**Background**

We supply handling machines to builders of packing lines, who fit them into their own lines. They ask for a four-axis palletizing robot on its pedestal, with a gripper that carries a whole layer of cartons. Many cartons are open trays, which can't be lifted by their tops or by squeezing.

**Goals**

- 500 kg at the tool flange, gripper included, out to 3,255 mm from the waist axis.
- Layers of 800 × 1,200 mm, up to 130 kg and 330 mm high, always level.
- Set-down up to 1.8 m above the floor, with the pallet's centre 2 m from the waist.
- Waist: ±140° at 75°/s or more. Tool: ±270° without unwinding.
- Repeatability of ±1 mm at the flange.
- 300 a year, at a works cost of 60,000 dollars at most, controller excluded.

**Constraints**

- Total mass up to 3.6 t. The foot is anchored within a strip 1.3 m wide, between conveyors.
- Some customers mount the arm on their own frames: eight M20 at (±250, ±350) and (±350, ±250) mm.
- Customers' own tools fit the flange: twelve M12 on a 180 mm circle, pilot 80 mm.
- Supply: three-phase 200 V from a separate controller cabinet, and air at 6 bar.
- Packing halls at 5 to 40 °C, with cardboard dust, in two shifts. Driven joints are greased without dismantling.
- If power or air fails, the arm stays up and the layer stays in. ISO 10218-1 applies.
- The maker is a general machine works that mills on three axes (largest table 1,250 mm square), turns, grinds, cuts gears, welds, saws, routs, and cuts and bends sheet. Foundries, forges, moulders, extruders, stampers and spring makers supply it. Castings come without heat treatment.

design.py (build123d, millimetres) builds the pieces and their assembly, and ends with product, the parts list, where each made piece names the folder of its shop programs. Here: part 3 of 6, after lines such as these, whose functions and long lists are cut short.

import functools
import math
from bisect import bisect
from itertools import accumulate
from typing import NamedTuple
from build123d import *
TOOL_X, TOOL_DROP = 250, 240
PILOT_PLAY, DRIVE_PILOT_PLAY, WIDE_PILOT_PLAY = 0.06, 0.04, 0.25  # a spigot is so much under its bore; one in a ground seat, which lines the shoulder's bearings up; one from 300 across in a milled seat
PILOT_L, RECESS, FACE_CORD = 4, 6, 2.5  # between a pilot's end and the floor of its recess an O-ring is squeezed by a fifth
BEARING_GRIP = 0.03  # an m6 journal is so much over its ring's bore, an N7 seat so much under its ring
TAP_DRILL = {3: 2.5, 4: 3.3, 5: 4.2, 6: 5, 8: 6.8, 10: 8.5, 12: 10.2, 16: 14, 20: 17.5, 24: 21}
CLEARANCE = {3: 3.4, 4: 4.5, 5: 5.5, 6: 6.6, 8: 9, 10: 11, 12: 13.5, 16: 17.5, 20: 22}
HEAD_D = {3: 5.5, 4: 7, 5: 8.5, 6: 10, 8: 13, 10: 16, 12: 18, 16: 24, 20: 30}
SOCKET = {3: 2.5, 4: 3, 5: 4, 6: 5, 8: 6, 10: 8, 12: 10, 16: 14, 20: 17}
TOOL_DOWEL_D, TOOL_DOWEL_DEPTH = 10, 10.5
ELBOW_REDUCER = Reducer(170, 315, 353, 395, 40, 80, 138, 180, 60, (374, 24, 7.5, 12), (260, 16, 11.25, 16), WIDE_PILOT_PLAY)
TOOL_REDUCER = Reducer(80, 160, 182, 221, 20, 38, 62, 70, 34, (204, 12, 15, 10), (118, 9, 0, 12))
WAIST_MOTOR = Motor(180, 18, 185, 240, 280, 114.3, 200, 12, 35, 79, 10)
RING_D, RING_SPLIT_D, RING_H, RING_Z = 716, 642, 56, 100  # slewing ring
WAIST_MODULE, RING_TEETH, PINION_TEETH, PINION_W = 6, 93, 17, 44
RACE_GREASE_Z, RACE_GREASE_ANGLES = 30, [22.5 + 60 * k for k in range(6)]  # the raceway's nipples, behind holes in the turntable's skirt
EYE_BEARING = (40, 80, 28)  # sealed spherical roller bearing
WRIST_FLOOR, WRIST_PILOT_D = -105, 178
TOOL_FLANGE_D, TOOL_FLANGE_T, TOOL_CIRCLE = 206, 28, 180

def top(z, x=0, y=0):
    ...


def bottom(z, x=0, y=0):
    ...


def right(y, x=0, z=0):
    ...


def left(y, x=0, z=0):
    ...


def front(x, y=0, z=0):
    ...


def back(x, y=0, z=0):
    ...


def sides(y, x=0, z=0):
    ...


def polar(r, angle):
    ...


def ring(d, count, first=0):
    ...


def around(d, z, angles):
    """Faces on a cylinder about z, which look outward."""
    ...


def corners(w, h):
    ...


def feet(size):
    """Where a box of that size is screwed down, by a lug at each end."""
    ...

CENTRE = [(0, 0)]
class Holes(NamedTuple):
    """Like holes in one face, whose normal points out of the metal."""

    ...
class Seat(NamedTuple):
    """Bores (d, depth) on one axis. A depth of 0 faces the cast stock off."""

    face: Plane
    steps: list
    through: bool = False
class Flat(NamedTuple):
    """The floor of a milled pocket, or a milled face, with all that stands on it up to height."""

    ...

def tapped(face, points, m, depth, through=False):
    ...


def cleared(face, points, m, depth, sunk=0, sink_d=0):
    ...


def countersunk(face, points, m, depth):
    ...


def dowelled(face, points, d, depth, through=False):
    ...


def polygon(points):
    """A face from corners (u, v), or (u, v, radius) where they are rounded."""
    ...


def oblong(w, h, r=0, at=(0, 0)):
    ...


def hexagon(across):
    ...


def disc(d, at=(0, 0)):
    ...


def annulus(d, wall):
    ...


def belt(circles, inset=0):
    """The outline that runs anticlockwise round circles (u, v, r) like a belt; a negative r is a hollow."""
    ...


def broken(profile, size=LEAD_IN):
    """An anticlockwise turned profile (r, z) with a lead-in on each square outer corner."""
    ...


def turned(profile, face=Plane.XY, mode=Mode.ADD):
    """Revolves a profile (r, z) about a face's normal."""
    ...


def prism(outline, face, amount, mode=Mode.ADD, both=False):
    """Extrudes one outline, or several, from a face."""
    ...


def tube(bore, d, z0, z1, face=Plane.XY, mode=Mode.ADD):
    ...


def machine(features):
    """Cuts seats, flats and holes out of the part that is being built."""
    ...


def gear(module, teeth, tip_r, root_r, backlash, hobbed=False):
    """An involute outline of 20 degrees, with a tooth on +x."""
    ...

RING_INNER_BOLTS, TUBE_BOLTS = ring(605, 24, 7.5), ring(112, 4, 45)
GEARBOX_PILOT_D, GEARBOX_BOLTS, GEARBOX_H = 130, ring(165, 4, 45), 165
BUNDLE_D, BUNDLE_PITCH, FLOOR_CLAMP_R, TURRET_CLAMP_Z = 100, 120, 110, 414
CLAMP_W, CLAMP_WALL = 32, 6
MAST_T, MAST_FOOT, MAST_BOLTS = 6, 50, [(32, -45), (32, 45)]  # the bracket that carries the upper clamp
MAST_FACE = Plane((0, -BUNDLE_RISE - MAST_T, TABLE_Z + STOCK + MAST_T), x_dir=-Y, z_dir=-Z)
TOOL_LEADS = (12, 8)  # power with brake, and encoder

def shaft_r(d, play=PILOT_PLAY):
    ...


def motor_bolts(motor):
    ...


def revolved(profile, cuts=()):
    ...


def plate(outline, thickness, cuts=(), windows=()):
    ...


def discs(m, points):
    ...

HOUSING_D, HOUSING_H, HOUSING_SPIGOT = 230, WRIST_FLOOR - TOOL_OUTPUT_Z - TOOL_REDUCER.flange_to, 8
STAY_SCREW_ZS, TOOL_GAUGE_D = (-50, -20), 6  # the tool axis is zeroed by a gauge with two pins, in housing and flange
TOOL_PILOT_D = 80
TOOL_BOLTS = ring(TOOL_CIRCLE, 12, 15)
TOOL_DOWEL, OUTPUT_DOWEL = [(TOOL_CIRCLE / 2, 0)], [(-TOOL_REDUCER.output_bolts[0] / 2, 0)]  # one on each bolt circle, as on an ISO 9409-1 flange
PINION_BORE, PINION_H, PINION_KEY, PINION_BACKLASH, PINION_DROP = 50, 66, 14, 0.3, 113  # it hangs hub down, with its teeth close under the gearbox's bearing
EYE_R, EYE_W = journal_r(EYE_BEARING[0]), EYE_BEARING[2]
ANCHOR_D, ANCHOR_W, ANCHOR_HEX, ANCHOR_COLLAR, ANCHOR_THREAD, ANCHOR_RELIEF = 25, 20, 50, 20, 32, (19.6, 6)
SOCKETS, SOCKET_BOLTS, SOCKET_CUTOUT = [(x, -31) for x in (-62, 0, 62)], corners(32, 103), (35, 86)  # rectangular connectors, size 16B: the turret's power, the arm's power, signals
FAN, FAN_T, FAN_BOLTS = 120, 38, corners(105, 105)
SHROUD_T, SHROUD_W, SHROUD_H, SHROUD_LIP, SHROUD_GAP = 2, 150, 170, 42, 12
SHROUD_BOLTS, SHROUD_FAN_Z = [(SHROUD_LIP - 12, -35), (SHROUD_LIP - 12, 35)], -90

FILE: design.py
def angle_section(long, short, t):
    """A strip bent square with an inner radius of its thickness; its inner faces lie on the axes, along +u and -v."""
    return polygon([(short, 0), (short, t), (-t, t, 2 * t), (-t, -long), (0, -long), (0, 0, t)])


def make_fan_shroud():
    with BuildPart() as shroud:
        prism(angle_section(SHROUD_H, SHROUD_LIP, SHROUD_T), right(0), SHROUD_W / 2, both=True)
        prism([disc(FAN - 4), *discs(4, FAN_BOLTS)], back(0, 0, SHROUD_FAN_Z), SHROUD_T, Mode.SUBTRACT)
        prism(discs(6, SHROUD_BOLTS), top(0), SHROUD_T, Mode.SUBTRACT)
    return shroud.part


MAST_CLAMP = back(-MAST_T, 0, MAST_FACE.origin.Z - TURRET_CLAMP_Z)
MAST_W, MAST_H = BUNDLE_PITCH + 20, CLAMP_W / 2 - MAST_CLAMP.origin.Z
CABLE_BRACKET_CUTS = [tapped(MAST_CLAMP, ring(BUNDLE_PITCH, 2), 6, MAST_T, through=True)]


def make_cable_bracket():
    with BuildPart() as bracket:
        prism(angle_section(MAST_H, MAST_FOOT, MAST_T), right(0), MAST_W / 2, both=True)
        prism(discs(8, MAST_BOLTS), top(0), MAST_T, Mode.SUBTRACT)
        machine(CABLE_BRACKET_CUTS)
    return bracket.part


# ---------------------------------------------------------------- layer gripper; its origin is the middle of the tool flange
CELL, SLOT_LIP = 40, 4.3  # 40-series profile, slot 8
FRAME_X, FRAME_Y, FRAME_TOP, RAIL_Z, POST_Y, SPINE_Y = 810, 720, -140, -795, 560, 125
BEAM_Z, BEAM_UNDER, INNER_X, OUTER_X = FRAME_TOP - 1.5 * CELL, FRAME_TOP - 3 * CELL, FRAME_X - CELL / 2, FRAME_X + CELL / 2
POST_L = BEAM_UNDER - RAIL_Z - CELL
BEAM_YS = (CELL / 2 - FRAME_Y, -SPINE_Y, SPINE_Y, FRAME_Y - CELL / 2)
POST_CORES = [(0, way * POST_Y + k * CELL / 2) for way in (-1, 1) for k in (-1, 1)]
SHAFT_D, SHAFT_WALL, SHAFT_Y, SHAFT_END = 30, 6, -660, 882
SHAFT_BEARING, SNAP_RING = (SHAFT_D, 55, 13), (60.7, 1.1, 3.2)  # 6006 NR; its ring's diameter and thickness, and how far the bearing stands out
FLOOR_Z, FLOOR_BAR, FLOOR_BAR_X, FLOOR_CHAIN_X = -810, (50, 20, 700), 726.5, 743
CHAIN_PITCH, CHAIN_ROLLER_D, CHAIN_INNER_W, CHAIN_PLATE_H, CHAIN_PLATE_T = 15.875, 10.16, 9.65, 14.6, 1.7  # 10B, ISO 606
LOWER_Z, FLOOR_TEETH, FLOOR_LINKS, CHAIN_RAIL_W = -718, 14, 43, 20  # at each corner a small sprocket runs in the chain along a floor's edge
FLOOR_SPROCKET_R = FLOOR_TEETH * CHAIN_PITCH / 2 / math.pi
FLOOR_CHAIN_Z = LOWER_Z - FLOOR_SPROCKET_R
ROLLER_D, ROLLER_PITCH, ROLLER_PIN = 40, 60, 10
ROLLER_YS, TIE_YS = [-90 - ROLLER_PITCH * k for k in range(10)], (-30, -690)
CHAIN_BOLT_YS, DOG_AT, DOG_D, STOP_SIZE, STOP_Y = (-120, -360, -600), (759.5, -50), 8, (80, 36, 10), 600
STOP_YS, STOP_BOLTS = (-STOP_Y, 0, STOP_Y), [(-25, 0), (25, 0)]

SLEEVE_D, SLEEVE_HOLE, LARGE_WASHER_T = 16, 16.5, 4  # screws through polyethylene clamp on steel sleeves
FLOOR_OVERRUN = -DOG_AT[1] - (STOP_SIZE[0] + DOG_D) / 2  # a floor halts so far short of each stop
FLOOR_TRAVEL = STOP_Y + 2 * DOG_AT[1]
FLAG_Y, FLAG_H, SWITCH_GAP, SWITCH_OFFSET = -14, 12, 2, 10  # the chain's inner anchor stands over the chain as a flag; a switch's foot lies aside, clear of the post
SWITCH_YS = (FLAG_Y, FLAG_Y - FLOOR_TRAVEL)  # over the flag, shut and open
SPROCKET_TEETH, CHAIN_LINKS, CHAIN_X = 21, 120, 871
DRIVE_Z = LOWER_Z + (CHAIN_LINKS - SPROCKET_TEETH) / 2 * CHAIN_PITCH  # on new, taut chains
TAKE_UP, TAKE_UP_MIDDLE = 18, 7  # each end of a drive shaft can be set from 2 lower to 16 higher, the length of two links
SPROCKET_R = CHAIN_PITCH / 2 / math.sin(math.pi / SPROCKET_TEETH)
CORNER_T, PIN_D = 15, 8
SPROCKET_PIN_X, PINION_PIN_X, GEARMOTOR_X, GEARMOTOR_NECK, GEARMOTOR_W = 857, 762, -72, 95, 205
GEARMOTOR_PIN_X = GEARMOTOR_X + GEARMOTOR_W + 12
BAR_Z, BAR_DROP, BAR_D, BAR_L, BAR_SHAFT_D, BAR_ARM_X, BAR_ARM_T, BAR_SWING = -370, 265, 35, 1200, 35, 580, 10, 33  # swung in, the bars stand 796 apart, on a layer of 800
BAR_LIFT = 90  # swung out and up, a bar leaves a mouth 1,380 wide and 380 high over the rollers
BAR_HUB_D, BAR_PIN_D = 55, 10
ACTUATOR_W, BAR_SHAFT_FROM, BAR_SHAFT_TO = 100, -720, INNER_X - 4
BAR_PIN_X = ACTUATOR_W - INNER_X + 12
SIDE_PLATE_X, SIDE_STROKE, CYLINDER_X, CYLINDER_SIZE, BRIDGE_T = 708, 100, 498, (170, 148, 64), 10
CYLINDER_Z = BEAM_UNDER - BRIDGE_T - CYLINDER_SIZE[2] / 2


def profile_outline(cells):
    """The corners of a T-slot profile, CELL wide and so many cells high; and those of its voids."""
    slot = [(-4.1, 0), (-4.1, SLOT_LIP), (-10, SLOT_LIP), (-10, 7), (-5, 12.3), (5, 12.3), (10, 7), (10, SLOT_LIP), (4.1, SLOT_LIP), (4.1, 0)]
    w, h, cores = CELL / 2, CELL * cells / 2, profile_cores(cells)
    half = [(w, -h, 4), *((w - d, v + s) for _, v in cores for s, d in slot), (w, h, 4), *((-s, h - d) for s, d in slot)]
    void = [(17, -7.5), (17, 7.5), (13, 7.5), (5, 13), (-5, 13), (-13, 7.5)]
    return half + [(-u, -v, *r) for u, v, *r in half], [[(way * u, v + CELL / 2 + way * s) for way in (1, -1) for u, s in void] for _, v in cores[:-1]]


def profile_cores(cells):
    return [(0, CELL * (k - (cells - 1) / 2)) for k in range(cells)]


def profile_section(cells):
    outline, voids = profile_outline(cells)
    return Face(polygon(outline).outer_wire(), [shape.outer_wire() for shape in (*map(polygon, voids), *(disc(TAP_DRILL[8], p) for p in profile_cores(cells)))])


def length_of(outline, length, cuts=()):
    """A sawn length, along z and centred."""
    with BuildPart() as piece:
        prism(outline, top(-length / 2), length)
        machine(cuts)
    return piece.part


def tapped_ends(length, points, m=8, depth=24):
    return [tapped(face, points, m, depth) for face in (top(length / 2), bottom(-length / 2))]


CROSS_BEAM_CUTS, POST_CUTS = tapped_ends(2 * INNER_X, profile_cores(3)), tapped_ends(POST_L, profile_cores(2))
# Spine beams and posts are held by the profile's standard fasteners. Each lies inside the slot next to the joint, and squeezes its lips flat onto the other profile's core.
# They are slid in loose, and tightened through these holes to 20 N m: 13 kN, and 80 MPa on lips and core
SIDE_BEAM_CUTS = [
    cleared(front(CELL / 2), [(v, y) for y in BEAM_YS for _, v in profile_cores(3)], 8, CELL),
    *(cleared(face, POST_CORES, 8, 1.5 * CELL) for face in sides(1.5 * CELL)),
]
RAIL_CUTS = [cleared(left(CELL), POST_CORES, 8, 2 * CELL)]


def make_cross_beam():
    return length_of(profile_section(3), 2 * INNER_X, CROSS_BEAM_CUTS)


def make_side_beam():
    return length_of(profile_section(3), 2 * FRAME_Y, SIDE_BEAM_CUTS)


def make_post():
    return length_of(profile_section(2), POST_L, POST_CUTS)


def make_bottom_rail():
    return length_of(profile_section(2), 2 * FRAME_Y, RAIL_CUTS)


ADAPTER_T, SPOOL_FLANGE_T, SPOOL_BOLTS = 15, 15, ring(124, 12)
SPOOL_FOOT = FRAME_TOP + ADAPTER_T
SPOOL_DOWELS = [polar(62, angle) for angle in (-75, 75)]  # uneven, so that the plate fits one way only
UNION_BORE, UNION_FOOT_D, UNION_D, UNION_TOP, UNION_BOLTS, UNION_INLET = 212, 246, 330, 5, corners(198, 114), (215, 0, -40)  # the rotary union round the spool
ADAPTER_BOLTS = [p for x in (60, 100, 140, 180) for p in corners(2 * x, 2 * SPINE_Y)]
SPOOL = broken([
    (48, SPOOL_FOOT), (76, SPOOL_FOOT), (76, -SPOOL_FLANGE_T), (TOOL_FLANGE_D / 2, -SPOOL_FLANGE_T), (TOOL_FLANGE_D / 2, 0),
    (shaft_r(TOOL_PILOT_D), 0), (shaft_r(TOOL_PILOT_D), 6), (32, 6), (32, -SPOOL_FLANGE_T), (48, -SPOOL_FLANGE_T),
])
SPOOL_CUTS = [
    cleared(top(0), TOOL_BOLTS, 12, SPOOL_FLANGE_T),
    dowelled(top(0), TOOL_DOWEL, TOOL_DOWEL_D, TOOL_DOWEL_DEPTH),
    tapped(bottom(SPOOL_FOOT), SPOOL_BOLTS, 12, 24),
    dowelled(bottom(SPOOL_FOOT), SPOOL_DOWELS, TOOL_DOWEL_D, TOOL_DOWEL_DEPTH),
]


def make_adapter_spool():
    return revolved(SPOOL, SPOOL_CUTS)


ADAPTER_CUTS = [
    *(cleared(top(ADAPTER_T), points, m, ADAPTER_T) for points, m in ((ADAPTER_BOLTS, 8), (SPOOL_BOLTS, 12), (UNION_BOLTS, 6))),
    dowelled(top(ADAPTER_T), SPOOL_DOWELS, TOOL_DOWEL_D, TOOL_DOWEL_DEPTH),
]


def make_adapter_plate():
    windows = [*(disc(22, p) for p in TOOL_BOLTS), disc(80)]  # the ring of large holes lets a driver through
    return plate(oblong(400, 2 * SPINE_Y + CELL, 15), ADAPTER_T, ADAPTER_CUTS, windows)


STAY_T, STAY_W, STAY_H, STAY_FOOT, STAY_BOLTS = 3, 56, 120, 42, [(29, -16), (29, 16)]  # it keeps the union's stator still on the wrist
STAY_HOLES = [(0, UNION_TOP + STAY_T - TOOL_DROP - WRIST_FLOOR - z) for z in STAY_SCREW_ZS]


def make_union_stay():
    with BuildPart() as stay:
        prism(angle_section(STAY_H, STAY_FOOT, STAY_T), right(0), STAY_W / 2, both=True)
        prism(discs(6, STAY_HOLES), front(0), -STAY_T, Mode.SUBTRACT)
        prism(discs(6, STAY_BOLTS), top(0), STAY_T, Mode.SUBTRACT)
    return stay.part


BLOCK_SQUARE, BLOCK_L, BLOCK_BOLTS = 70, 54, corners(52, 52)  # each floor sprocket has a stub shaft of its own, so that nothing crosses the mouth
BLOCK_SEAT_R = (SHAFT_BEARING[1] - BEARING_GRIP / 2) / 2
BEARING_BLOCK = [
    (23, -4), (shaft_r(SHAFT_BEARING[1]) - 0.5, -4), (shaft_r(SHAFT_BEARING[1]), -3.5), (shaft_r(SHAFT_BEARING[1]), 0), (50, 0), (50, BLOCK_L),
    (BLOCK_SEAT_R + 0.5, BLOCK_L), (BLOCK_SEAT_R, BLOCK_L - 0.5), (BLOCK_SEAT_R, BLOCK_L - 11), (23, BLOCK_L - 11),
]
BEARING_BLOCK_CUTS = [tapped(bottom(0), BLOCK_BOLTS, 6, 17)]


def make_bearing_block():
    with BuildPart() as block:
        turned(BEARING_BLOCK)
        prism(oblong(BLOCK_SQUARE, BLOCK_SQUARE), top(0), BLOCK_L + 1, Mode.INTERSECT, both=True)
        machine(BEARING_BLOCK_CUTS)
    return block.part


TAKE_UP_W, TAKE_UP_FOOT, TAKE_UP_TOP, TAKE_UP_SLOTS = 116, -40, 52, ring(88, 2)  # the plate that carries an upper bearing, from the shaft
TAKE_UP_BOLTS, TAKE_UP_SLOT_W, TAKE_UP_WINDOW_W = [(u, TAKE_UP_MIDDLE) for u, _ in TAKE_UP_SLOTS], 11, 64
CORNER_TOP = DRIVE_Z + TAKE_UP_TOP + TAKE_UP
DRAW_CAP_T, DRAW_CAP_BOLTS, DRAW_STUD_L, DRAW_STUD_DEPTH = 6, ring(48, 2), 50, 14  # a nut on the cap draws the plate up by a stud
DRAW_STUD_SEAT = left(TAKE_UP_TOP, 0, CORNER_T / 2)
CORNER_OUTLINE = [(-FRAME_Y - 5, RAIL_Z - CELL, 10), (CELL - POST_Y, RAIL_Z - CELL, 10), (CELL - POST_Y, FRAME_TOP, 30), (SHAFT_Y + 55, CORNER_TOP, 25), (-FRAME_Y - 5, CORNER_TOP, 30)]  # (y, z)
CORNER_BEAM_BOLTS = [(BEAM_YS[0], BEAM_Z + v) for _, v in profile_cores(3)]
CORNER_POST_BOLTS, CORNER_RAIL_BOLTS = [(CELL / 2 - POST_Y, z) for z in (-300, -715)], [(y, RAIL_Z - CELL / 2) for y in (-700, -620)]
GUIDE_BOLTS = [(SHAFT_Y, z) for z in (-285, -455, -625)]
CORNER_CUTS = [
    Seat(top(CORNER_T, SHAFT_Y, LOWER_Z), [(2 * BLOCK_SEAT_R, CORNER_T + 0.5)], through=True),
    tapped(top(CORNER_T, SHAFT_Y, DRIVE_Z), TAKE_UP_BOLTS, 8, CORNER_T, through=True),
    tapped(left(CORNER_TOP, SHAFT_Y, CORNER_T / 2), DRAW_CAP_BOLTS, 6, 16),
    tapped(top(CORNER_T), GUIDE_BOLTS, 8, CORNER_T, through=True),
    cleared(top(CORNER_T, SHAFT_Y, LOWER_Z), BLOCK_BOLTS, 6, CORNER_T),
    cleared(top(CORNER_T), CORNER_BEAM_BOLTS + CORNER_POST_BOLTS + CORNER_RAIL_BOLTS, 8, CORNER_T),
]


def take_up_slots(width, points):
    return [oblong(width, width + TAKE_UP, width / 2, p) for p in points]


def make_corner_plate():
    return plate(polygon(CORNER_OUTLINE), CORNER_T, CORNER_CUTS, take_up_slots(TAKE_UP_WINDOW_W, [(SHAFT_Y, DRIVE_Z + TAKE_UP_MIDDLE)]))


TAKE_UP_CUTS = [Seat(top(CORNER_T), [(2 * BLOCK_SEAT_R, CORNER_T + 0.5)], through=True), tapped(DRAW_STUD_SEAT, CENTRE, 8, DRAW_STUD_DEPTH + 2)]


def make_take_up_plate():
    outline = oblong(TAKE_UP_W, TAKE_UP_TOP - TAKE_UP_FOOT, 8, (0, (TAKE_UP_TOP + TAKE_UP_FOOT) / 2))
    return plate(outline, CORNER_T, TAKE_UP_CUTS, take_up_slots(TAKE_UP_SLOT_W, TAKE_UP_SLOTS))


def make_take_up_cap():
    return plate(oblong(70, 40, 4, (0, CORNER_T / 2)), DRAW_CAP_T, windows=[*discs(6, DRAW_CAP_BOLTS), *discs(8, [(0, CORNER_T)])])


GUIDE_W, GUIDE_T, GUIDE_FOOT, GUIDE_FLOOR = 146, 45, -808, 14
GUIDE_L = FRAME_TOP - GUIDE_FOOT
CHAIN_GUIDE_CUTS = [
    Seat(top(GUIDE_T, 0, LOWER_Z), [(126, GUIDE_T + 0.5)], through=True),
    *(Flat(top(GUIDE_FLOOR, way * SPROCKET_R, (LOWER_Z + FRAME_TOP + 20) / 2), 18, FRAME_TOP + 20 - LOWER_Z, GUIDE_T - GUIDE_FLOOR + 1, 7) for way in (-1, 1)),
    Flat(bottom(9, 0, BEAM_Z + 5), 104, 130, 10, 7),  # clears the frame's screw heads
    Holes(top(GUIDE_T), [(0, z) for _, z in GUIDE_BOLTS], SLEEVE_HOLE, GUIDE_T),
]


def make_chain_guide():
    return plate(oblong(GUIDE_W, GUIDE_L, at=(0, GUIDE_FOOT + GUIDE_L / 2)), GUIDE_T, CHAIN_GUIDE_CUTS)


def cross_holes(d, places, pin_d=PIN_D):
    return [Holes(front(d / 2), [(0, z) for z in places], pin_d, d)]


DRIVE_SHAFT_CUTS = cross_holes(SHAFT_D, (-SPROCKET_PIN_X, GEARMOTOR_PIN_X, SPROCKET_PIN_X))
PINION_SHAFT_L = SHAFT_END - FLOOR_CHAIN_X + CHAIN_RAIL_W / 2
PINION_SHAFT_X = SHAFT_END - PINION_SHAFT_L / 2
PINION_SHAFT_CUTS = cross_holes(SHAFT_D, [x - PINION_SHAFT_X for x in (PINION_PIN_X, SPROCKET_PIN_X)])


def make_drive_shaft():
    return length_of(annulus(SHAFT_D, SHAFT_WALL), 2 * SHAFT_END, DRIVE_SHAFT_CUTS)


def make_pinion_shaft():
    return length_of(annulus(SHAFT_D, SHAFT_WALL), PINION_SHAFT_L, PINION_SHAFT_CUTS)


TRACK_T, TRACK_BOLT_YS, TRACK_BOLT_Z = 25, [-STOP_Y / 2, STOP_Y / 2, *(y + u for y in STOP_YS for u, _ in STOP_BOLTS)], RAIL_Z + CELL / 2
TRACK = [(0, -25), (TRACK_T, -25), (TRACK_T, -10), (12.7, -10), (12.7, 10.4), (TRACK_T, 10.4), (TRACK_T, 50), (0, 50)]  # from the rail's face and the floor's middle
TRACK_CUTS = [Holes(front(TRACK_T), [(TRACK_BOLT_Z - FLOOR_Z, y) for y in TRACK_BOLT_YS], SLEEVE_HOLE, TRACK_T)]


def make_floor_track():
    return length_of(polygon(TRACK), 2 * FRAME_Y, TRACK_CUTS)


FLOOR_STOP_CUTS = [countersunk(top(STOP_SIZE[2]), STOP_BOLTS, 8, STOP_SIZE[2])]


def make_floor_stop():
    return plate(oblong(*STOP_SIZE[:2], 2, (0, -5)), STOP_SIZE[2], FLOOR_STOP_CUTS)


FLOOR_BAR_Y = -FRAME_Y / 2
FLOOR_BAR_CUTS = [
    Holes(back(-FLOOR_BAR[0] / 2), [(0, y - FLOOR_BAR_Y) for y in ROLLER_YS], ROLLER_PIN + 0.2, 12, through=False),
    countersunk(front(FLOOR_BAR[0] / 2), [(0, y - FLOOR_BAR_Y) for y in TIE_YS], 8, FLOOR_BAR[0]),
    cleared(left(FLOOR_BAR[1] / 2), [(FLOOR_CHAIN_X - FLOOR_BAR_X - FLOOR_BAR[0] / 2, y - FLOOR_BAR_Y) for y in CHAIN_BOLT_YS], 6, FLOOR_BAR[1]),
    Holes(left(FLOOR_BAR[1] / 2), [(DOG_AT[0] - FLOOR_BAR_X - FLOOR_BAR[0] / 2, way * (DOG_AT[1] - FLOOR_BAR_Y)) for way in (-1, 1)], DOG_D, FLOOR_BAR[1]),
]


def make_floor_bar():
    return length_of(oblong(*FLOOR_BAR[:2]), FLOOR_BAR[2], FLOOR_BAR_CUTS)


TIE_D, TIE_BAR_CUTS = 35, tapped_ends(2 * FLOOR_BAR_X, CENTRE)


def make_tie_bar():
    return length_of(disc(TIE_D), 2 * FLOOR_BAR_X, TIE_BAR_CUTS)


BRACKET_T, BRACKET_R, BRACKET_FLANGE, BRACKET_SPLIT, BRACKET_FOOT = 6, 8, 110, FRAME_TOP - 8, BEAM_UNDER - 10
BRACKET_WEB = [(-790, BRACKET_FOOT, 20), (-FRAME_Y - BRACKET_T - BRACKET_R, BRACKET_FOOT), (-FRAME_Y - BRACKET_T - BRACKET_R, BRACKET_SPLIT), (-746, BRACKET_SPLIT, 5), (-746, FRAME_TOP + 4, 5), (-680, FRAME_TOP + 4, 20), (-590, 0, 40), (-590, 165, 30), (-735, 165, 30), (-790, -40, 60)]  # (y, z)
BRACKET_BOLTS, GEARMOTOR_BOLTS = [(GEARMOTOR_X + u, BEAM_Z + v) for u in (40, 85) for v in (-CELL, 0)], ring(110, 4, 45)
BRACKET_SLOTS = [(x, z - TAKE_UP_MIDDLE) for x, z in BRACKET_BOLTS]  # the motor rises with its shaft


def bracket_windows():
    return [disc(60), *discs(8, GEARMOTOR_BOLTS), disc(64, (-40, -125))]


def make_torque_bracket():
    with BuildPart() as bracket:
        t, r, x, y = BRACKET_T, BRACKET_R, GEARMOTOR_X, -FRAME_Y
        prism(polygon(BRACKET_WEB), front(x), -t)
        prism(polygon([(x - t, y - t - r), (x, y - t - r), (x, y - t, r), (x + BRACKET_FLANGE, y - t), (x + BRACKET_FLANGE, y), (x - t, y, t + r)]), top(BRACKET_FOOT), BRACKET_SPLIT - BRACKET_FOOT)
        prism(bracket_windows(), front(x, SHAFT_Y, DRIVE_Z), -t, Mode.SUBTRACT)
        prism(take_up_slots(CLEARANCE[8], BRACKET_SLOTS), right(y), t, Mode.SUBTRACT)
    return bracket.part


BAR_SHAFT_L, BAR_SHAFT_X = BAR_SHAFT_TO - BAR_SHAFT_FROM, (BAR_SHAFT_TO + BAR_SHAFT_FROM) / 2
BAR_SHAFT_CUTS = cross_holes(BAR_SHAFT_D, [BAR_PIN_X - BAR_SHAFT_X], BAR_PIN_D)


def make_squaring_shaft():
    return length_of(disc(BAR_SHAFT_D), BAR_SHAFT_L, BAR_SHAFT_CUTS)


def make_squaring_arm():
    """It ends in a saddle that is narrower than the bar, so that only the bar meets the cartons."""
    saddle = [disc(BAR_D + 0.3, (0, -BAR_DROP)), oblong(BAR_D, 26, at=(0, -BAR_DROP))]
    return plate(belt([(0, 0, 30), (0, -BAR_DROP, 14)]), BAR_ARM_T, windows=[disc(BAR_SHAFT_D + 0.3), *saddle])


BAR_WALL = 3


def make_squaring_bar():
    return length_of(annulus(BAR_D, BAR_WALL), BAR_L)


SIDE_PLATE_T, YOKE_BOLTS = 10, corners(120, 36)
SIDE_PLATE = [(370, -460, 20), (370, -230, 20), (110, -200, 60), (78, 30, 12)]  # one half, from the cylinder's axis
SIDE_WINDOW, SIDE_WINDOWS = (120, 56, 28), [(u, -285) for u in (-255, -85, 85, 255)]
FACING, FACING_Z, FACING_BOLTS = (720, 110, 8), -395, [p for pitch in (220, 660) for p in corners(pitch, 70)]  # a renewable strip that meets the cartons
SIDE_PLATE_CUTS = [tapped(top(SIDE_PLATE_T, 0, FACING_Z), FACING_BOLTS, 6, SIDE_PLATE_T, through=True)]


def make_side_plate():
    windows = [*discs(8, YOKE_BOLTS), *(oblong(*SIDE_WINDOW, p) for p in SIDE_WINDOWS)]
    return plate(polygon(SIDE_PLATE + [(-u, *rest) for u, *rest in SIDE_PLATE[::-1]]), SIDE_PLATE_T, SIDE_PLATE_CUTS, windows)


PLATE_FACING_CUTS = [countersunk(top(FACING[2]), FACING_BOLTS, 6, FACING[2])]


def make_plate_facing():
    return plate(oblong(*FACING[:2], 12), FACING[2], PLATE_FACING_CUTS)


CYLINDER_BOLTS, BRIDGE_BOLTS, SENSOR_AT = corners(120, 66), corners(120, 2 * SPINE_Y), (-105, 0)
BRIDGE_CUTS = [Holes(top(BRIDGE_T), [SENSOR_AT], 11, BRIDGE_T, 12, BRIDGE_T)]  # M12 x 1 for the layer sensor


def make_cylinder_bridge():
    return plate(oblong(210, 2 * SPINE_Y + CELL, 10, (-20, 0)), BRIDGE_T, BRIDGE_CUTS, discs(8, CYLINDER_BOLTS + BRIDGE_BOLTS))


DECK_T, DECK_X, DECK_W = 6, 440, 320
DECK_BOLTS = [(DECK_X + u, y) for u in (-140, 140) for y in (BEAM_YS[0], SPINE_Y)]
GRIPPER_BOX, VALVES, REGULATOR, DUMP_VALVE = ((520, -50), (150, 280, 120)), ((370, -560), (140, 200, 85)), ((530, -440), (80, 110, 135)), ((530, -610), (60, 90, 120))  # place and size
DECK_SCREWS = [(at[0] + u, at[1] + v) for at, size in (GRIPPER_BOX, VALVES, REGULATOR, DUMP_VALVE) for u, v in feet(size)]
DECK_CUTS = [tapped(top(DECK_T), DECK_SCREWS, 5, DECK_T, through=True)]


def make_valve_deck():
    y0, y1 = -FRAME_Y, SPINE_Y + CELL / 2
    return plate(oblong(DECK_W, y1 - y0, 10, (DECK_X, (y0 + y1) / 2)), DECK_T, DECK_CUTS, [*discs(8, DECK_BOLTS), oblong(220, 100, 30, (DECK_X, -285))])


# ---------------------------------------------------------------- bought parts, to their catalogue sizes
def make_cap_screw(m, length):
    with BuildPart() as screw:
        r, edge = HEAD_D[m] / 2, m / 10
        turned([(0, -length), (m / 2 - 0.5, -length), (m / 2, 0.5 - length), (m / 2, 0), (r, 0), (r, m - edge), (r - edge, m), (0, m)])
        prism(hexagon(SOCKET[m]), top(m), -0.55 * m, Mode.SUBTRACT)
    return screw.part


def make_button_screw(m, length):
    with BuildPart() as screw:
        turned([(0, -length), (m / 2, -length), (m / 2, 0), (0.875 * m, 0), (0.875 * m, 0.1 * m), (0.68 * m, 0.42 * m, 0.6 * m), (0.38 * m, 0.55 * m), (0, 0.55 * m)])
        prism(hexagon(0.6 * m), top(0.55 * m), -0.35 * m, Mode.SUBTRACT)
    return screw.part


def make_countersunk_screw(m, length):
    with BuildPart() as screw:
        turned([(0, -length), (m / 2, -length), (m / 2, -0.62 * m), (1.12 * m, 0), (0, 0)])
        prism(hexagon(SOCKET[m] - 1), top(0), -0.44 * m, Mode.SUBTRACT)
    return screw.part


def make_ring(bore, d, width):
    """A washer, shim, bush or seal, standing on z = 0."""
    return plate(disc(d), width, windows=[disc(bore)] if bore else [])


def make_diamond_pin(d, length):
    """Its lower half is pressed in. The upper slides, and is relieved to two narrow lands on +y and -y, so that it clocks a piece and leaves the distance to the round dowel or pilot free by 1.5% of d each way."""
    with BuildPart() as pin:
        add(make_dowel(d, length))
        lands = polygon([(way * u * d, way * v * d) for way in (1, -1) for u, v in ((0.03, -0.55), (0.38, 0), (0.03, 0.55))]) & disc(0.994 * d)
        prism(oblong(2 * d, 2 * d) - lands, top(length / 2), length, Mode.SUBTRACT)
    return pin.part


def make_dowel(d, length):
    return revolved(broken([(0, 0), (d / 2, 0), (d / 2, length), (0, length)]))


def make_bearing_ring(size, outer):
    bore, d, width = size
    middle, step = (bore + d) / 4, (d - bore) / 16
    race = [(middle + step, 0), (middle + step, 0.2 * width), (middle, 0.3 * width), (middle, 0.7 * width), (middle + step, 0.8 * width), (middle + step, width)]
    if outer:
        rim, under, over = SNAP_RING[0] / 2, width - SNAP_RING[2], width - SNAP_RING[2] + SNAP_RING[1]
        snap_ring = [(d / 2, under), (rim, under), (rim, over), (d / 2, over)] if size == SHAFT_BEARING else []
        return revolved(broken([(d / 2, 0), *snap_ring, (d / 2, width), *race[::-1]], 0.6))
    return revolved(broken([(bore / 2, 0), *((r - 0.05, z) for r, z in race), (bore / 2, width)], 0.6))


def make_v_ring(bore, height):
    """As it is sold: it is stretched onto its seat, and its lip is bent back."""
    r = bore / 2 - 1
    return revolved([(r, 5), (r + 3, 5), (r + 8, -1), (r + 10, -1), (r + 5, 7), (r + 8, 8), (r + 6, height), (r, height)])


O_RING_CORD, O_RING_GROOVE = 3, 2.4


def make_o_ring(bore, cord):
    with BuildPart() as seal:
        Torus((bore + cord) / 2, cord / 2)
    return seal.part


RUBBER_GRIP, HOLE_PLUG_L = 0.7, 8  # ribbed plugs and grommets are so much over their holes


def make_grommet(d, length, taper=0):
    """Its lip lies on z = 0."""
    r, bore = (d + RUBBER_GRIP) / 2, d / 2 - taper - 4
    return revolved([(bore, -length, 2), (r - taper, -length), (r, 0), (d / 2 + 4, 0), (d / 2 + 4, 3, 2), (bore, 3, 3)])


def make_cable_entry(opening, length, leads, lean=0):
    """A split rubber block that fills a cast opening, and grips the tool motor's two leads."""
    with BuildPart() as entry:
        w, h = (size + RUBBER_GRIP for size in opening[:2])
        prism(oblong(w, h, h / 2), top(0), length / 2, both=True)
        for d, at in zip(TOOL_LEADS, leads):
            tube(0, d, -2 * length, 2 * length, top(0, *at).rotated((0, lean, 0)), Mode.SUBTRACT)
    return entry.part


def make_grease_nipple():
    with BuildPart() as nipple:
        turned([(0, -7), (4, -7), (4, 0), (2.4, 5), (2.4, 7.5), (3.3, 9.5), (2, 12), (0, 12)])
        prism(hexagon(10), top(0), 4)
    return nipple.part


def make_drain_plug(m, length):
    with BuildPart() as plug:
        turned([(0, -length), (m / 2, -length), (m / 2, 0), (m / 2 + 2, 0), (m / 2 + 2, 3), (0, 3)])
        prism(hexagon(m / 2), top(3), -length / 2, Mode.SUBTRACT)
    return plug.part


def make_taper_plug(m, length):
    with BuildPart() as plug:
        turned(broken([(0, -length), (m / 2, -length), (m / 2, 0), (0, 0)], 0.5))
        prism(hexagon(m / 2), top(0), -length / 2, Mode.SUBTRACT)
    return plug.part


def case_holes(reducer):
    return cleared(top(reducer.flange_to), ring(*reducer.case_bolts[:3]), reducer.case_bolts[3], reducer.flange_to - reducer.flange_from)


def output_holes(reducer):
    return tapped(bottom(0), ring(*reducer.output_bolts[:3]), reducer.output_bolts[3], 2 * reducer.output_bolts[3])


def main_races(reducer, play=0):
    """The line between case and carrier: the output seal, two angular-contact bearings, and the pin ring between them."""
    r, a, b = reducer.output_d / 2 + play, 0.3 * reducer.case_to, 0.85 * reducer.case_to
    return [(r, 12), (r, a - 10), (r - 10, a), (r - 10, b - 10), (r, b), (r, reducer.case_to)]


def make_reducer_case(reducer):
    r, rim, groove = shaft_r(reducer.body_d, reducer.play), reducer.flange_d / 2, reducer.body_d / 2 - O_RING_GROOVE
    z0, z1 = reducer.flange_from, reducer.flange_to
    outside = [(r - 1, 12), (r, 13), (r, z0), (rim, z0), (rim, z1), (r, z1), (r, z1 + 3), (groove, z1 + 3), (groove, z1 + 7), (r, z1 + 7)]
    pilot_to = min(z1 + 28, reducer.case_to - 5)
    return revolved([*outside, (r, pilot_to), (r - 3, pilot_to + 2), (r - 3, reducer.case_to), *main_races(reducer, 0.03)[::-1]], [case_holes(reducer)])


SPUR_MODULE, INPUT_TEETH, SPUR_TEETH, CASE_PINS = 2, 19, 74, 52  # the elbow reducer's two stages
CRANK_R, CRANK_D, CRANK_ANGLES, THROWS = SPUR_MODULE * (INPUT_TEETH + SPUR_TEETH) / 2, 32, (90, 210, 330), (58, 84, 110)


def spur(teeth):
    return gear(SPUR_MODULE, teeth, SPUR_MODULE * (teeth / 2 + 1), SPUR_MODULE * (teeth / 2 - 1.25), 0.1)


def make_crankshaft():
    with BuildPart() as crank:
        seat = ELBOW_REDUCER.case_to + 1.5
        tube(0, CRANK_D, 38, ELBOW_REDUCER.length - 4)
        for throw, z0, z1 in zip((2, -2), THROWS, THROWS[1:]):
            tube(0, CRANK_D + 14, z0, z1, top(0, throw))
        prism(spur(SPUR_TEETH), top(seat), 20)
        tube(0, CRANK_D + 8, 20, 21.5, top(seat))  # circlip
    return crank.part


def make_reducer_carrier(reducer):
    with BuildPart() as carrier:
        bore, crank_r, pilot = reducer.bore / 2, 0.27 * reducer.output_d, shaft_r(reducer.output_d, reducer.play)
        turned([(bore, RECESS), (reducer.pilot_d / 2, RECESS), (reducer.pilot_d / 2, 0), (pilot, 0), (pilot, 8), *main_races(reducer, -PILOT_PLAY / 2)[1:], (bore, reducer.case_to)])
        room, gear_r = reducer.length - reducer.case_to, crank_r - reducer.input_d / 2 - 0.5
        if reducer == ELBOW_REDUCER:  # its carrier stands still, and its crankshafts are pieces of their own
            for angle in CRANK_ANGLES:
                tube(0, CRANK_D + 0.06, 37, reducer.case_to, face := top(0, *polar(CRANK_R, angle)), Mode.SUBTRACT)
                tube(0, CRANK_D + 19, THROWS[0] - 0.05, THROWS[2] + 0.05, face, Mode.SUBTRACT)
                tube(0, 20, 0, reducer.case_to, top(0, *polar(CRANK_R - 30, angle)), Mode.SUBTRACT)  # the grease's way past the throws
        else:
            for angle in CRANK_ANGLES:  # the crankshafts' ends with their spur gears
                turned([(0, -1), (gear_r / 3, -1), (gear_r / 3, 0.15 * room), (gear_r, 0.15 * room), (gear_r, 0.8 * room), (gear_r / 4, 0.8 * room), (gear_r / 4, room), (0, room)], top(reducer.case_to, *polar(crank_r, angle)))
        machine([output_holes(reducer)])
        if reducer == TOOL_REDUCER:
            machine([dowelled(bottom(0), OUTPUT_DOWEL, TOOL_DOWEL_D, TOOL_DOWEL_DEPTH)])
    return carrier.part


def keyway(motor, z0, z1, play=0, mode=Mode.ADD):
    """The key on a motor's shaft, or with play its way in a hub."""
    reach = motor.shaft_d / 2 + motor.key_w / 4 + 6 * play
    prism(oblong(reach, motor.key_w + play, at=(reach / 2, 0)), top(z0), z1 - z0, mode)


INPUT_FLOOR = 10


def make_input_gear(reducer, motor, reach):
    """The reducer's input pinion, keyed to the motor's shaft; z = 0 is the motor's flange face."""
    with BuildPart() as pinion:
        r, end = reducer.input_d / 2, -motor.shaft_l - INPUT_FLOOR
        tip = [(15, -reach), (15, 34 - reach), (20, 40 - reach), (20, end - 8), (r, end)] if reducer == ELBOW_REDUCER else [(r, -reach)]
        turned([(8, -reach), *tip, (r, -8), (motor.shaft_d / 2, -8), (motor.shaft_d / 2, -motor.shaft_l), (4.5, -motor.shaft_l), (4.5, end), (8, end)])
        keyway(motor, -motor.shaft_l, -8, 0.04, Mode.SUBTRACT)
        if reducer == ELBOW_REDUCER:
            prism(spur(INPUT_TEETH) - disc(16), top(-reach), 30)
    return pinion.part


def motor_body(motor):
    """The square frame, fluted at its corners for the flange screws."""
    with BuildSketch() as outline:
        add(oblong(motor.square - 2, motor.square - 2, 4))
        flute = motor.circle / 2 / math.sqrt(2) - HEAD_D[motor.thread] * 0.75
        for u, v in corners(2 * flute + 100, 2 * flute + 100):
            add(oblong(100, 100, HEAD_D[motor.thread] * 0.75, (u, v)), mode=Mode.SUBTRACT)
    return outline.sketch


def power_socket(motor):
    return front(motor.square / 2 + 20, 0, motor.stator_to - 0.2 * motor.square)


def encoder_socket(motor):
    return front(0.29 * motor.square + 18, 0, (motor.brake_to + motor.encoder_to) / 2 - 2)


def make_stator(motor):
    with BuildPart() as stator:
        prism(oblong(motor.square, motor.square, 0.1 * motor.square), top(0), motor.flange_t)
        prism(motor_body(motor), top(motor.flange_t), motor.stator_to - motor.flange_t)
        tube(0, motor.pilot_d - PILOT_PLAY, -PILOT_L, 0)
        tube(0, 0.2 * motor.square, -24, 0, power_socket(motor))
        r, air = motor.shaft_d / 2 + 4.03, 0.26 * motor.square + 1
        turned([(0, -5), (r, -5), (r, 28), (air, 28), (air, motor.stator_to - 18), (r, motor.stator_to - 18), (r, motor.stator_to), (0, motor.stator_to)], mode=Mode.SUBTRACT)
        machine([cleared(top(motor.flange_t), motor_bolts(motor), motor.thread, motor.flange_t)])
    return stator.part


def shaft_hole(motor):
    return tapped(bottom(-motor.shaft_l), CENTRE, 8, 19)


def make_rotor(motor):
    with BuildPart() as rotor:
        r, core, end = motor.shaft_d / 2, 0.26 * motor.square, motor.stator_to - 18.1
        turned([(0, -motor.shaft_l), (r - 1, -motor.shaft_l), (r, 1 - motor.shaft_l), (r, -4), (r + 4, -4), (r + 4, 28.1), (core, 28.1), (core, end), (r + 4, end), (r + 4, motor.brake_to - 8), (5, motor.brake_to - 8), (5, motor.brake_to + 18), (0, motor.brake_to + 18)])
        keyway(motor, 4 - motor.shaft_l, -14)
        machine([shaft_hole(motor)])
    return rotor.part


def brake_holes(motor):
    return tapped(top(motor.brake_to), [(u - motor.square / 2 - SHROUD_GAP, v) for u, v in SHROUD_BOLTS], 6, 12)


def make_brake(motor):
    with BuildPart() as brake:
        prism(motor_body(motor), top(motor.stator_to), motor.brake_to - motor.stator_to)
        tube(0, motor.shaft_d + 9, motor.stator_to, motor.brake_to, mode=Mode.SUBTRACT)
        machine([brake_holes(motor)] if motor == WAIST_MOTOR else [])
    return brake.part


def make_encoder(motor):
    with BuildPart() as encoder:
        r = 0.29 * motor.square
        turned([(0, motor.brake_to + 20), (5.5, motor.brake_to + 20), (5.5, motor.brake_to), (r, motor.brake_to), (r - 2, motor.encoder_to, 7), (0, motor.encoder_to)])
        tube(0, 18, -24, 0, encoder_socket(motor))
    return encoder.part


GEARBOX_FLANGE_T, GEARBOX_NOSE = 15, 43
GEARBOX_MOTOR_HOLES, GEARBOX_SHAFT_HOLE = tapped(top(GEARBOX_H), motor_bolts(WAIST_MOTOR), 12, 26), tapped(bottom(0.5 - PINION_DROP), CENTRE, 16, 32)


def make_gearbox_case():
    with BuildPart() as case:
        turned([(30.05, -GEARBOX_NOSE), (54, -GEARBOX_NOSE), (60, -22), (shaft_r(GEARBOX_PILOT_D), -22), (shaft_r(GEARBOX_PILOT_D), 0), (70, 0), (70, GEARBOX_H - 6), (35.05, GEARBOX_H - 6), (35.05, 76), (58, 76), (58, 20), (30.05, 20)])
        for size, z0, z1, bore in ((142, 0, GEARBOX_FLANGE_T, 120), (WAIST_MOTOR.square, GEARBOX_H - 40, GEARBOX_H, WAIST_MOTOR.pilot_d)):
            prism(oblong(size, size, 16) - disc(bore), top(z0), z1 - z0)
        machine([cleared(top(GEARBOX_FLANGE_T), GEARBOX_BOLTS, 10, GEARBOX_FLANGE_T), Holes(top(GEARBOX_H), GEARBOX_BOLTS, 17, 40), GEARBOX_MOTOR_HOLES])
    return case.part

def make_gearbox_output():
    with BuildPart() as output:
        r, shoulder = PINION_BORE / 2, PINION_H - PINION_DROP
        turned([(0, 0.5 - PINION_DROP), (r, 0.5 - PINION_DROP), (r, shoulder), (30, shoulder), (30, 20.1), (56, 20.1), (56, 66), (0, 66)])
        prism(oblong(2 * r + 7, PINION_KEY - 0.04), top(shoulder - 4), 10 - PINION_H)
        machine([GEARBOX_SHAFT_HOLE])
    return output.part


def make_gearbox_input():
    with BuildPart() as hub:
        floor, mouth = GEARBOX_H - WAIST_MOTOR.shaft_l, GEARBOX_H - 10
        turned([(0, 66.5), (45, 66.5), (45, 75.9), (35, 75.9), (35, mouth), (WAIST_MOTOR.shaft_d / 2, mouth), (WAIST_MOTOR.shaft_d / 2, floor), (0, floor)])
        keyway(WAIST_MOTOR, floor, mouth, 0.04, Mode.SUBTRACT)
    return hub.part


RING_R = shaft_r(RING_D, WIDE_PILOT_PLAY)
RING_OUTER_HOLES = [tapped(top(RING_H), ring(690, 24), 12, 24), *(tapped(face, CENTRE, 8, 10)._replace(depth=32) for face in around(2 * RING_R, RACE_GREASE_Z, RACE_GREASE_ANGLES))]


def ball_race(play):
    r = RING_SPLIT_D / 2 + play
    return [(r, 18), (r + 10, 28), (r, 38)]


def make_ring_gear():
    with BuildPart() as inner:
        pitch_r, r, high = WAIST_MODULE * RING_TEETH / 2, shaft_r(RING_SPLIT_D, WIDE_PILOT_PLAY), RING_H - 6
        turned([(pitch_r + 9, 0), (r, 0), *ball_race(-PILOT_PLAY / 2), (r, high), (pitch_r - 5, high), (pitch_r - 5, 6), (pitch_r + 9, 6)])
        prism(gear(WAIST_MODULE, RING_TEETH, pitch_r + 1.25 * WAIST_MODULE, pitch_r - WAIST_MODULE, -0.1), top(5), RING_H, Mode.SUBTRACT)
        machine([cleared(top(high), RING_INNER_BOLTS, 12, high, sunk=13)])
    return inner.part


def make_slewing_outer_ring():
    r = RING_SPLIT_D / 2 + 0.05
    return revolved([(r, 8), (RING_R, 8), (RING_R, RING_H - 1), (RING_D / 2 - 1, RING_H), (r + 8, RING_H), (r + 8, RING_H - 6), (r, RING_H - 6), *ball_race(0.05)[::-1]], RING_OUTER_HOLES)


SMALL_BALL, LARGE_BALL = (ANCHOR_D, 35.5, ANCHOR_W), (EYE_BEARING[0], 53, EYE_W)  # of spherical plain bearings GE25 and GE40: bore, ball, width


def make_rod_end():
    """Its bore lies along y, its shank along +z."""
    with BuildPart() as housing:
        turned([(0, -8.5), (32, -8.5, 3), (32, 8.5, 3), (0, 8.5)], left(0))
        turned([(0, 22), (8, 22), (12, 36), (12, 94), (0, 94)])
        Sphere(SMALL_BALL[1] / 2 + 0.05, mode=Mode.SUBTRACT)
    return housing.part


def make_ball(bore, d, width):
    with BuildPart() as ball:
        Sphere(d / 2)
        tube(bore, d + 4, -width / 2, width / 2, mode=Mode.INTERSECT)
    return ball.part


def make_nut(m, across, height):
    return plate(hexagon(across), height, windows=[disc(m)])


STRUT_BARREL_L, STRUT_ROD_L, BELLOWS_FROM = 400, 375, 100


def strut_eye(way, ball=SMALL_BALL, r=42):
    """The eye round its ball at z = 0, and its neck, toward +z or -z."""
    half = 0.42 * ball[2]
    turned([(0, -half), (r, -half, 3), (r, half, 3), (0, half)], left(0))
    prism(oblong(44, 2 * half - 2), top(way * 30), way * 30)
    Sphere(ball[1] / 2 + 0.05, mode=Mode.SUBTRACT)


def make_strut_barrel():
    with BuildPart() as barrel:
        strut_eye(-1)
        turned([(0, -52), (0, -90), (24, -90), (24, 30 - STRUT_BARREL_L), (18.05, 30 - STRUT_BARREL_L), (18.05, -STRUT_BARREL_L), (30, -STRUT_BARREL_L), (30, -100), (34, -100), (34, -52, 6)])
    return barrel.part


def make_strut_rod():
    with BuildPart() as rod:
        strut_eye(1)
        turned([(0, 52), (26, 52), (26, BELLOWS_FROM), (18, BELLOWS_FROM), (18, STRUT_ROD_L - 45), (23.95, STRUT_ROD_L - 45), (23.95, STRUT_ROD_L), (0, STRUT_ROD_L)])
    return rod.part


def make_strut_bellows():
    """They sit on the rod, and slide over the barrel."""
    folds = [(37 - 4 * (k % 2), BELLOWS_FROM + 15 * k) for k in range(1, 15)]
    return revolved([(18, BELLOWS_FROM), (33, BELLOWS_FROM), *folds, (31, folds[-1][1]), (31, folds[0][1]), (18, folds[0][1])])


ELBOW_BARREL_L, ELBOW_ROD_L = 320, 310


def make_elbow_strut_barrel():
    with BuildPart() as barrel:
        strut_eye(-1, LARGE_BALL, 46)
        turned([(0, -50), (0, -62), (33, -62), (33, 30 - ELBOW_BARREL_L), (20.05, 30 - ELBOW_BARREL_L), (20.05, -ELBOW_BARREL_L), (39, -ELBOW_BARREL_L, 3), (39, -50, 6)])
    return barrel.part


def make_elbow_strut_rod():
    with BuildPart() as rod:
        strut_eye(1, LARGE_BALL, 46)
        turned([(0, 40), (20, 40), (20, ELBOW_ROD_L - 20), (32.95, ELBOW_ROD_L - 20), (32.95, ELBOW_ROD_L), (0, ELBOW_ROD_L)])
    return rod.part


UNION_ROTOR_HOLES = tapped(bottom(SPOOL_FOOT), UNION_BOLTS, 6, 12)
UNION_STATOR_HOLES = tapped(top(UNION_TOP), [(v, HOUSING_D / 2 + STAY_T + u) for u, v in STAY_BOLTS], 6, 15)


def union_races(play):
    """The line between rotor and stator: a bearing at each end, with the slip rings and the air groove between them."""
    r = 131 + play
    return [(r, SPOOL_FOOT + 20), (r, SPOOL_FOOT + 32), (r + 8, SPOOL_FOOT + 40), (r + 8, UNION_TOP - 28), (r, UNION_TOP - 20), (r, UNION_TOP)]


def make_union_rotor():
    return revolved([(UNION_BORE / 2, SPOOL_FOOT), (UNION_FOOT_D / 2, SPOOL_FOOT), (UNION_FOOT_D / 2, SPOOL_FOOT + 20), *union_races(0), (UNION_BORE / 2, UNION_TOP)], [UNION_ROTOR_HOLES])


def make_union_stator():
    with BuildPart() as stator:
        turned([(UNION_D / 2, SPOOL_FOOT + 20, 2), (UNION_D / 2, UNION_TOP, 2), *union_races(0.06)[::-1]])
        prism(oblong(84, 84, 8), front(*UNION_INLET), UNION_D / 2 - 12 - UNION_INLET[0])  # the hose plugs in here
        machine([UNION_STATOR_HOLES])
    return stator.part


FAN_HOLES = tapped(bottom(0), FAN_BOLTS, 4, 12)


def make_fan():
    with BuildPart() as fan:
        prism(oblong(FAN, FAN, 6) - disc(FAN - 5), top(0), FAN_T)
        tube(0, 50, 4, FAN_T)
        for d in (70, 92):  # finger guard
            tube(d, d + 4, FAN_T - 2, FAN_T)
        for angle in (0, 60, 120):
            prism(oblong(FAN - 3, 3), top(FAN_T - 6).rotated((0, 0, angle)), 5)
        machine([FAN_HOLES])
    return fan.part


SOCKET_T, SOCKET_H, SOCKET_BACK = 4, 28, 14


POWER_MODULES = [[(9, -7, 0), (9, 7, 0)], [(9, -7, 0), *((3, 7 + u, v) for u, v in corners(6, 6))], *2 * [[*((6, u, -2.5) for u in (-8, 0, 8)), *((2, u, 4) for u in (-9, -3, 3, 9))]]]  # contacts (d, u, v)
SIGNAL_MODULES, MODULE_W = 4 * [[(2, u, v) for u in (-9, -3, 3, 9) for v in (-4, 0, 4)]], 14.6


def make_panel_socket(modules):
    with BuildPart() as socket:
        prism(oblong(43, 113, 4), top(0), SOCKET_T)
        prism(oblong(42, 93, 5), top(0), SOCKET_H)
        prism(oblong(SOCKET_CUTOUT[0] - 2, SOCKET_CUTOUT[1] - 2, 3), top(0), -SOCKET_BACK)
        prism([oblong(5, 26, 2, p) for p in corners(46, 56)], top(12), SOCKET_H - 6)  # locking levers
        prism(oblong(*SOCKET_CUTOUT, 3) - oblong(27, 76, 2), top(SOCKET_H), -16, Mode.SUBTRACT)
        prism([disc(d, (u, v + MODULE_W * (k - 1.5))) for k, contacts in enumerate(modules) for d, u, v in contacts], top(SOCKET_H), -10, Mode.SUBTRACT)
        prism(discs(4, SOCKET_BOLTS), top(0), SOCKET_T, Mode.SUBTRACT)
    return socket.part


def make_air_bulkhead():
    with BuildPart() as union:
        turned([(6, -22), (10, -22), (10, 20), (6, 20)])
        prism(hexagon(26) - disc(12), top(0), 7)
    return union.part


LUG_T = 5


def make_box(size):
    """A junction box with its lid, on two lugs."""
    with BuildPart() as box:
        w, d, h = size
        prism(oblong(w, d, 8), top(0), h - 14)
        prism(oblong(w + 3, d + 3, 9), top(h - 14), 14)
        fillet(box.edges().group_by(Axis.Z)[-1], 3)
        prism(oblong(24, d + 38, 6) - discs(5, feet(size)), top(0), LUG_T)
    return box.part


def make_valve_terminal():
    with BuildPart() as block:
        w, d, h = VALVES[1]
        prism(oblong(w, d, 3), top(0), 35)
        prism([oblong(w - 20, 26, 2, (0, 30 * k - 75)) for k in range(4)] + [oblong(w, 70, 3, (0, d / 2 - 35))], top(35), h - 35)
        prism(oblong(24, d + 38, 6) - discs(5, feet(VALVES[1])), top(0), LUG_T)
    return block.part


def make_regulator():
    with BuildPart() as unit:
        w, d, h = REGULATOR[1]
        prism(oblong(w, d, 12), top(0), h - 40)
        turned([(0, h - 40), (26, h - 40), (23, h, 5), (0, h)])
        tube(0, 48, 0, 14, front(w / 2, 0, 55))  # gauge
        prism(oblong(24, d + 38, 6) - discs(5, feet(REGULATOR[1])), top(0), LUG_T)
    return unit.part


def make_dump_valve():
    with BuildPart() as valve:
        w, d, h = DUMP_VALVE[1]
        prism(oblong(w, d, 4), top(0), h - 40)
        prism([oblong(30, 30, 3, (0, v)) for v in (-20, 20)], top(h - 40), 40)  # its two solenoids
        tube(0, 30, 0, 36, front(w / 2, 0, 35))  # silencer
        prism(oblong(24, d + 38, 6) - discs(5, feet(DUMP_VALVE[1])), top(0), LUG_T)
    return valve.part


SWITCH_TOP = 61


def make_floor_switch():
    """Its cranked bracket lies on the rail at z = 0, and its face looks down on the floor's flag."""
    with BuildPart() as switch:
        reach, face = FLOOR_CHAIN_X - FRAME_X, FLOOR_CHAIN_Z + CHAIN_PLATE_H / 2 + FLAG_H + SWITCH_GAP - RAIL_Z - CELL
        arm = face + 12
        prism(polygon([(12, 0), (12, LUG_T), (-15, LUG_T), (-15, arm + LUG_T), (reach - 12, arm + LUG_T), (reach - 12, arm), (-15 - LUG_T, arm), (-15 - LUG_T, 0)]), right(0), 12, both=True)
        prism(discs(8, CENTRE), top(0), LUG_T, Mode.SUBTRACT)
        tube(0, 22, arm, arm + LUG_T, top(0, reach, -SWITCH_OFFSET))
        tube(0, 12, face, SWITCH_TOP, top(0, reach, -SWITCH_OFFSET))
    return switch.part


BARRIER_Z, BARRIER_REACH, BARRIER_SIZE, BARRIER_BOLTS = -610, 75, (64, 130, 46), [(0, -40), (0, 40)]  # a light barrier just inside each mouth sees that the layer is right in


def make_light_barrier():
    """Sender or receiver, on a bracket that lies on a post at z = 0."""
    with BuildPart() as barrier:
        w, h, t = BARRIER_SIZE
        prism(oblong(BARRIER_REACH + 30, h - 20, 8, (BARRIER_REACH / 2, 0)) - discs(8, BARRIER_BOLTS), top(0), LUG_T)
        prism(oblong(w, h, 26), top(0, BARRIER_REACH), t)
        turned([(0, t), (24, t), (24, t + 10), (20, t + 10), (20, t + 3), (0, t + 6)], top(0, BARRIER_REACH))
    return barrier.part


HARNESS_D, HOSE_D = 36, 48
WAIST_LEADS = {"harness": (HARNESS_D, 14, -9), "shoulder": (20, 6, 24), "waist 1": (16, -21, 15), "waist 2": (16, -25, -8), "signals": (12, 25, 16), "earth": (6, -11, -29)}  # across, and x and y in the tube


def make_clamp(bore, pitch):
    """A conduit clamp, whose bore lies along x."""
    with BuildPart() as clamp:
        high = bore + 2 * CLAMP_WALL
        prism(oblong(pitch + 20, high, 3, (0, high / 2)) - disc(bore + 1, (0, high / 2)), front(0), CLAMP_W / 2, both=True)
        prism(discs(6, [(0, -pitch / 2), (0, pitch / 2)]), top(0), high, Mode.SUBTRACT)
    return clamp.part


def make_bundle_grommet():
    """A split rubber block that its clamp squeezes onto each of the waist's leads."""
    return length_of(disc(BUNDLE_D + 1 + RUBBER_GRIP) - [disc(d, at) for d, *at in WAIST_LEADS.values()], CLAMP_W)


DUCT_L, DUCT_X, DUCT_BOLTS = 440, -500, [(-180, 0), (180, 0)]


def make_cable_duct():
    with BuildPart() as duct:
        prism(polygon([(-20, 0), (20, 0), (20, 55), (18, 55), (18, 2), (-18, 2), (-18, 55), (-20, 55)]), front(0), DUCT_L / 2, both=True)
        prism([oblong(22, 16, 3, (40 * k - 200, 22)) for k in range(11)], right(0), 21, Mode.SUBTRACT, both=True)
        prism(discs(8, DUCT_BOLTS), top(0), 2, Mode.SUBTRACT)
    return duct.part


SLOT_NUT_HOLE = tapped(top(-SLOT_LIP), CENTRE, 8, 7.2, through=True)


def make_slot_nut():
    """It lies along x, under the lips of a slot in the face z = 0."""
    with BuildPart() as nut:
        prism(polygon([(-9, -SLOT_LIP), (-9, -7.2), (-5, -11.5), (5, -11.5), (9, -7.2), (9, -SLOT_LIP)]), front(0), 10, both=True)
        machine([SLOT_NUT_HOLE])
    return nut.part


FASTENER_T = 2.5
FASTENER_BACK = bottom(-SLOT_LIP - FASTENER_T)


def make_slot_fastener():
    """It lies along x, under the lips of a slot in the face z = 0, with its key between them."""
    with BuildPart() as fastener:
        prism(oblong(30, 16.5, 2), top(-SLOT_LIP), -FASTENER_T)
        prism(oblong(30, 7.8), top(-SLOT_LIP), SLOT_LIP - 0.5)
        prism(disc(8.4), top(0), -SLOT_LIP - FASTENER_T, Mode.SUBTRACT)
    return fastener.part


HUB_D = 50
SPROCKET_FROM = OUTER_X + CORNER_T + SNAP_RING[2] - CHAIN_X


def pinned_hub(z):
    tube(0, SHAFT_D + 0.04, -250, 250, mode=Mode.SUBTRACT)
    tube(0, PIN_D, -HUB_D, HUB_D, front(0, 0, z), Mode.SUBTRACT)


def make_sprocket():
    """The middle of its teeth is z = 0."""
    with BuildPart() as sprocket:
        prism(disc(2 * SPROCKET_R + 7) - [disc(11, p) for p in ring(2 * SPROCKET_R + 1, SPROCKET_TEETH)], top(0), 4.5, both=True)
        turned([(0, SPROCKET_FROM), (20, SPROCKET_FROM), (HUB_D / 2, SPROCKET_FROM + 3), (HUB_D / 2, -9), (SPROCKET_R - 7.4, -9), (SPROCKET_R - 7.4, 9), (0, 9)])
        pinned_hub(SPROCKET_PIN_X - CHAIN_X)
    return sprocket.part


def make_chain():
    with BuildPart() as chain:
        wheels = [(0, DRIVE_Z, SPROCKET_R), (0, LOWER_Z, SPROCKET_R)]
        prism(belt(wheels, -7.3) - belt(wheels, 7.3), top(0), 9, both=True)
        prism(belt(wheels, -3.7), top(0), 4.8, Mode.SUBTRACT, both=True)
    return chain.part


def make_floor_sprocket():
    """Its flanks are involutes of the pitch circle, so that it runs evenly in a straight chain."""
    r, seat, step, edges = FLOOR_SPROCKET_R, CHAIN_ROLLER_D / 2 + 0.15, 360 / FLOOR_TEETH, []
    flank = [(r * math.hypot(1, roll), math.degrees(seat / r + roll - math.atan(roll))) for roll in (0, 0.25, 0.38, 0.48, 0.57)]
    for gap in (step * k - 90 for k in range(FLOOR_TEETH)):
        edges += [Edge.make_spline([Vector(polar(at, gap + way * turn)) for at, turn in flank]) for way in (-1, 1)]
        edges.append(Edge.make_three_point_arc(polar(r, gap - flank[0][1]), polar(r - seat, gap), polar(r, gap + flank[0][1])))
        edges.append(Edge.make_three_point_arc(*(polar(flank[-1][0], gap + turn) for turn in (flank[-1][1], step / 2, step - flank[-1][1]))))
    with BuildPart() as sprocket:
        prism(Face(Wire(edges)), top(0), 4, both=True)
        hub = OUTER_X - BLOCK_L - SNAP_RING[2] - FLOOR_CHAIN_X
        turned([(0, 0), (HUB_D / 2, 0), (HUB_D / 2, hub - 3), (20, hub), (0, hub)])
        pinned_hub(PINION_PIN_X - FLOOR_CHAIN_X)
    return sprocket.part


CHAIN_RAIL_HOLES = tapped(bottom(0), [(0, -y) for y in CHAIN_BOLT_YS], 6, 11)._replace(depth=12)
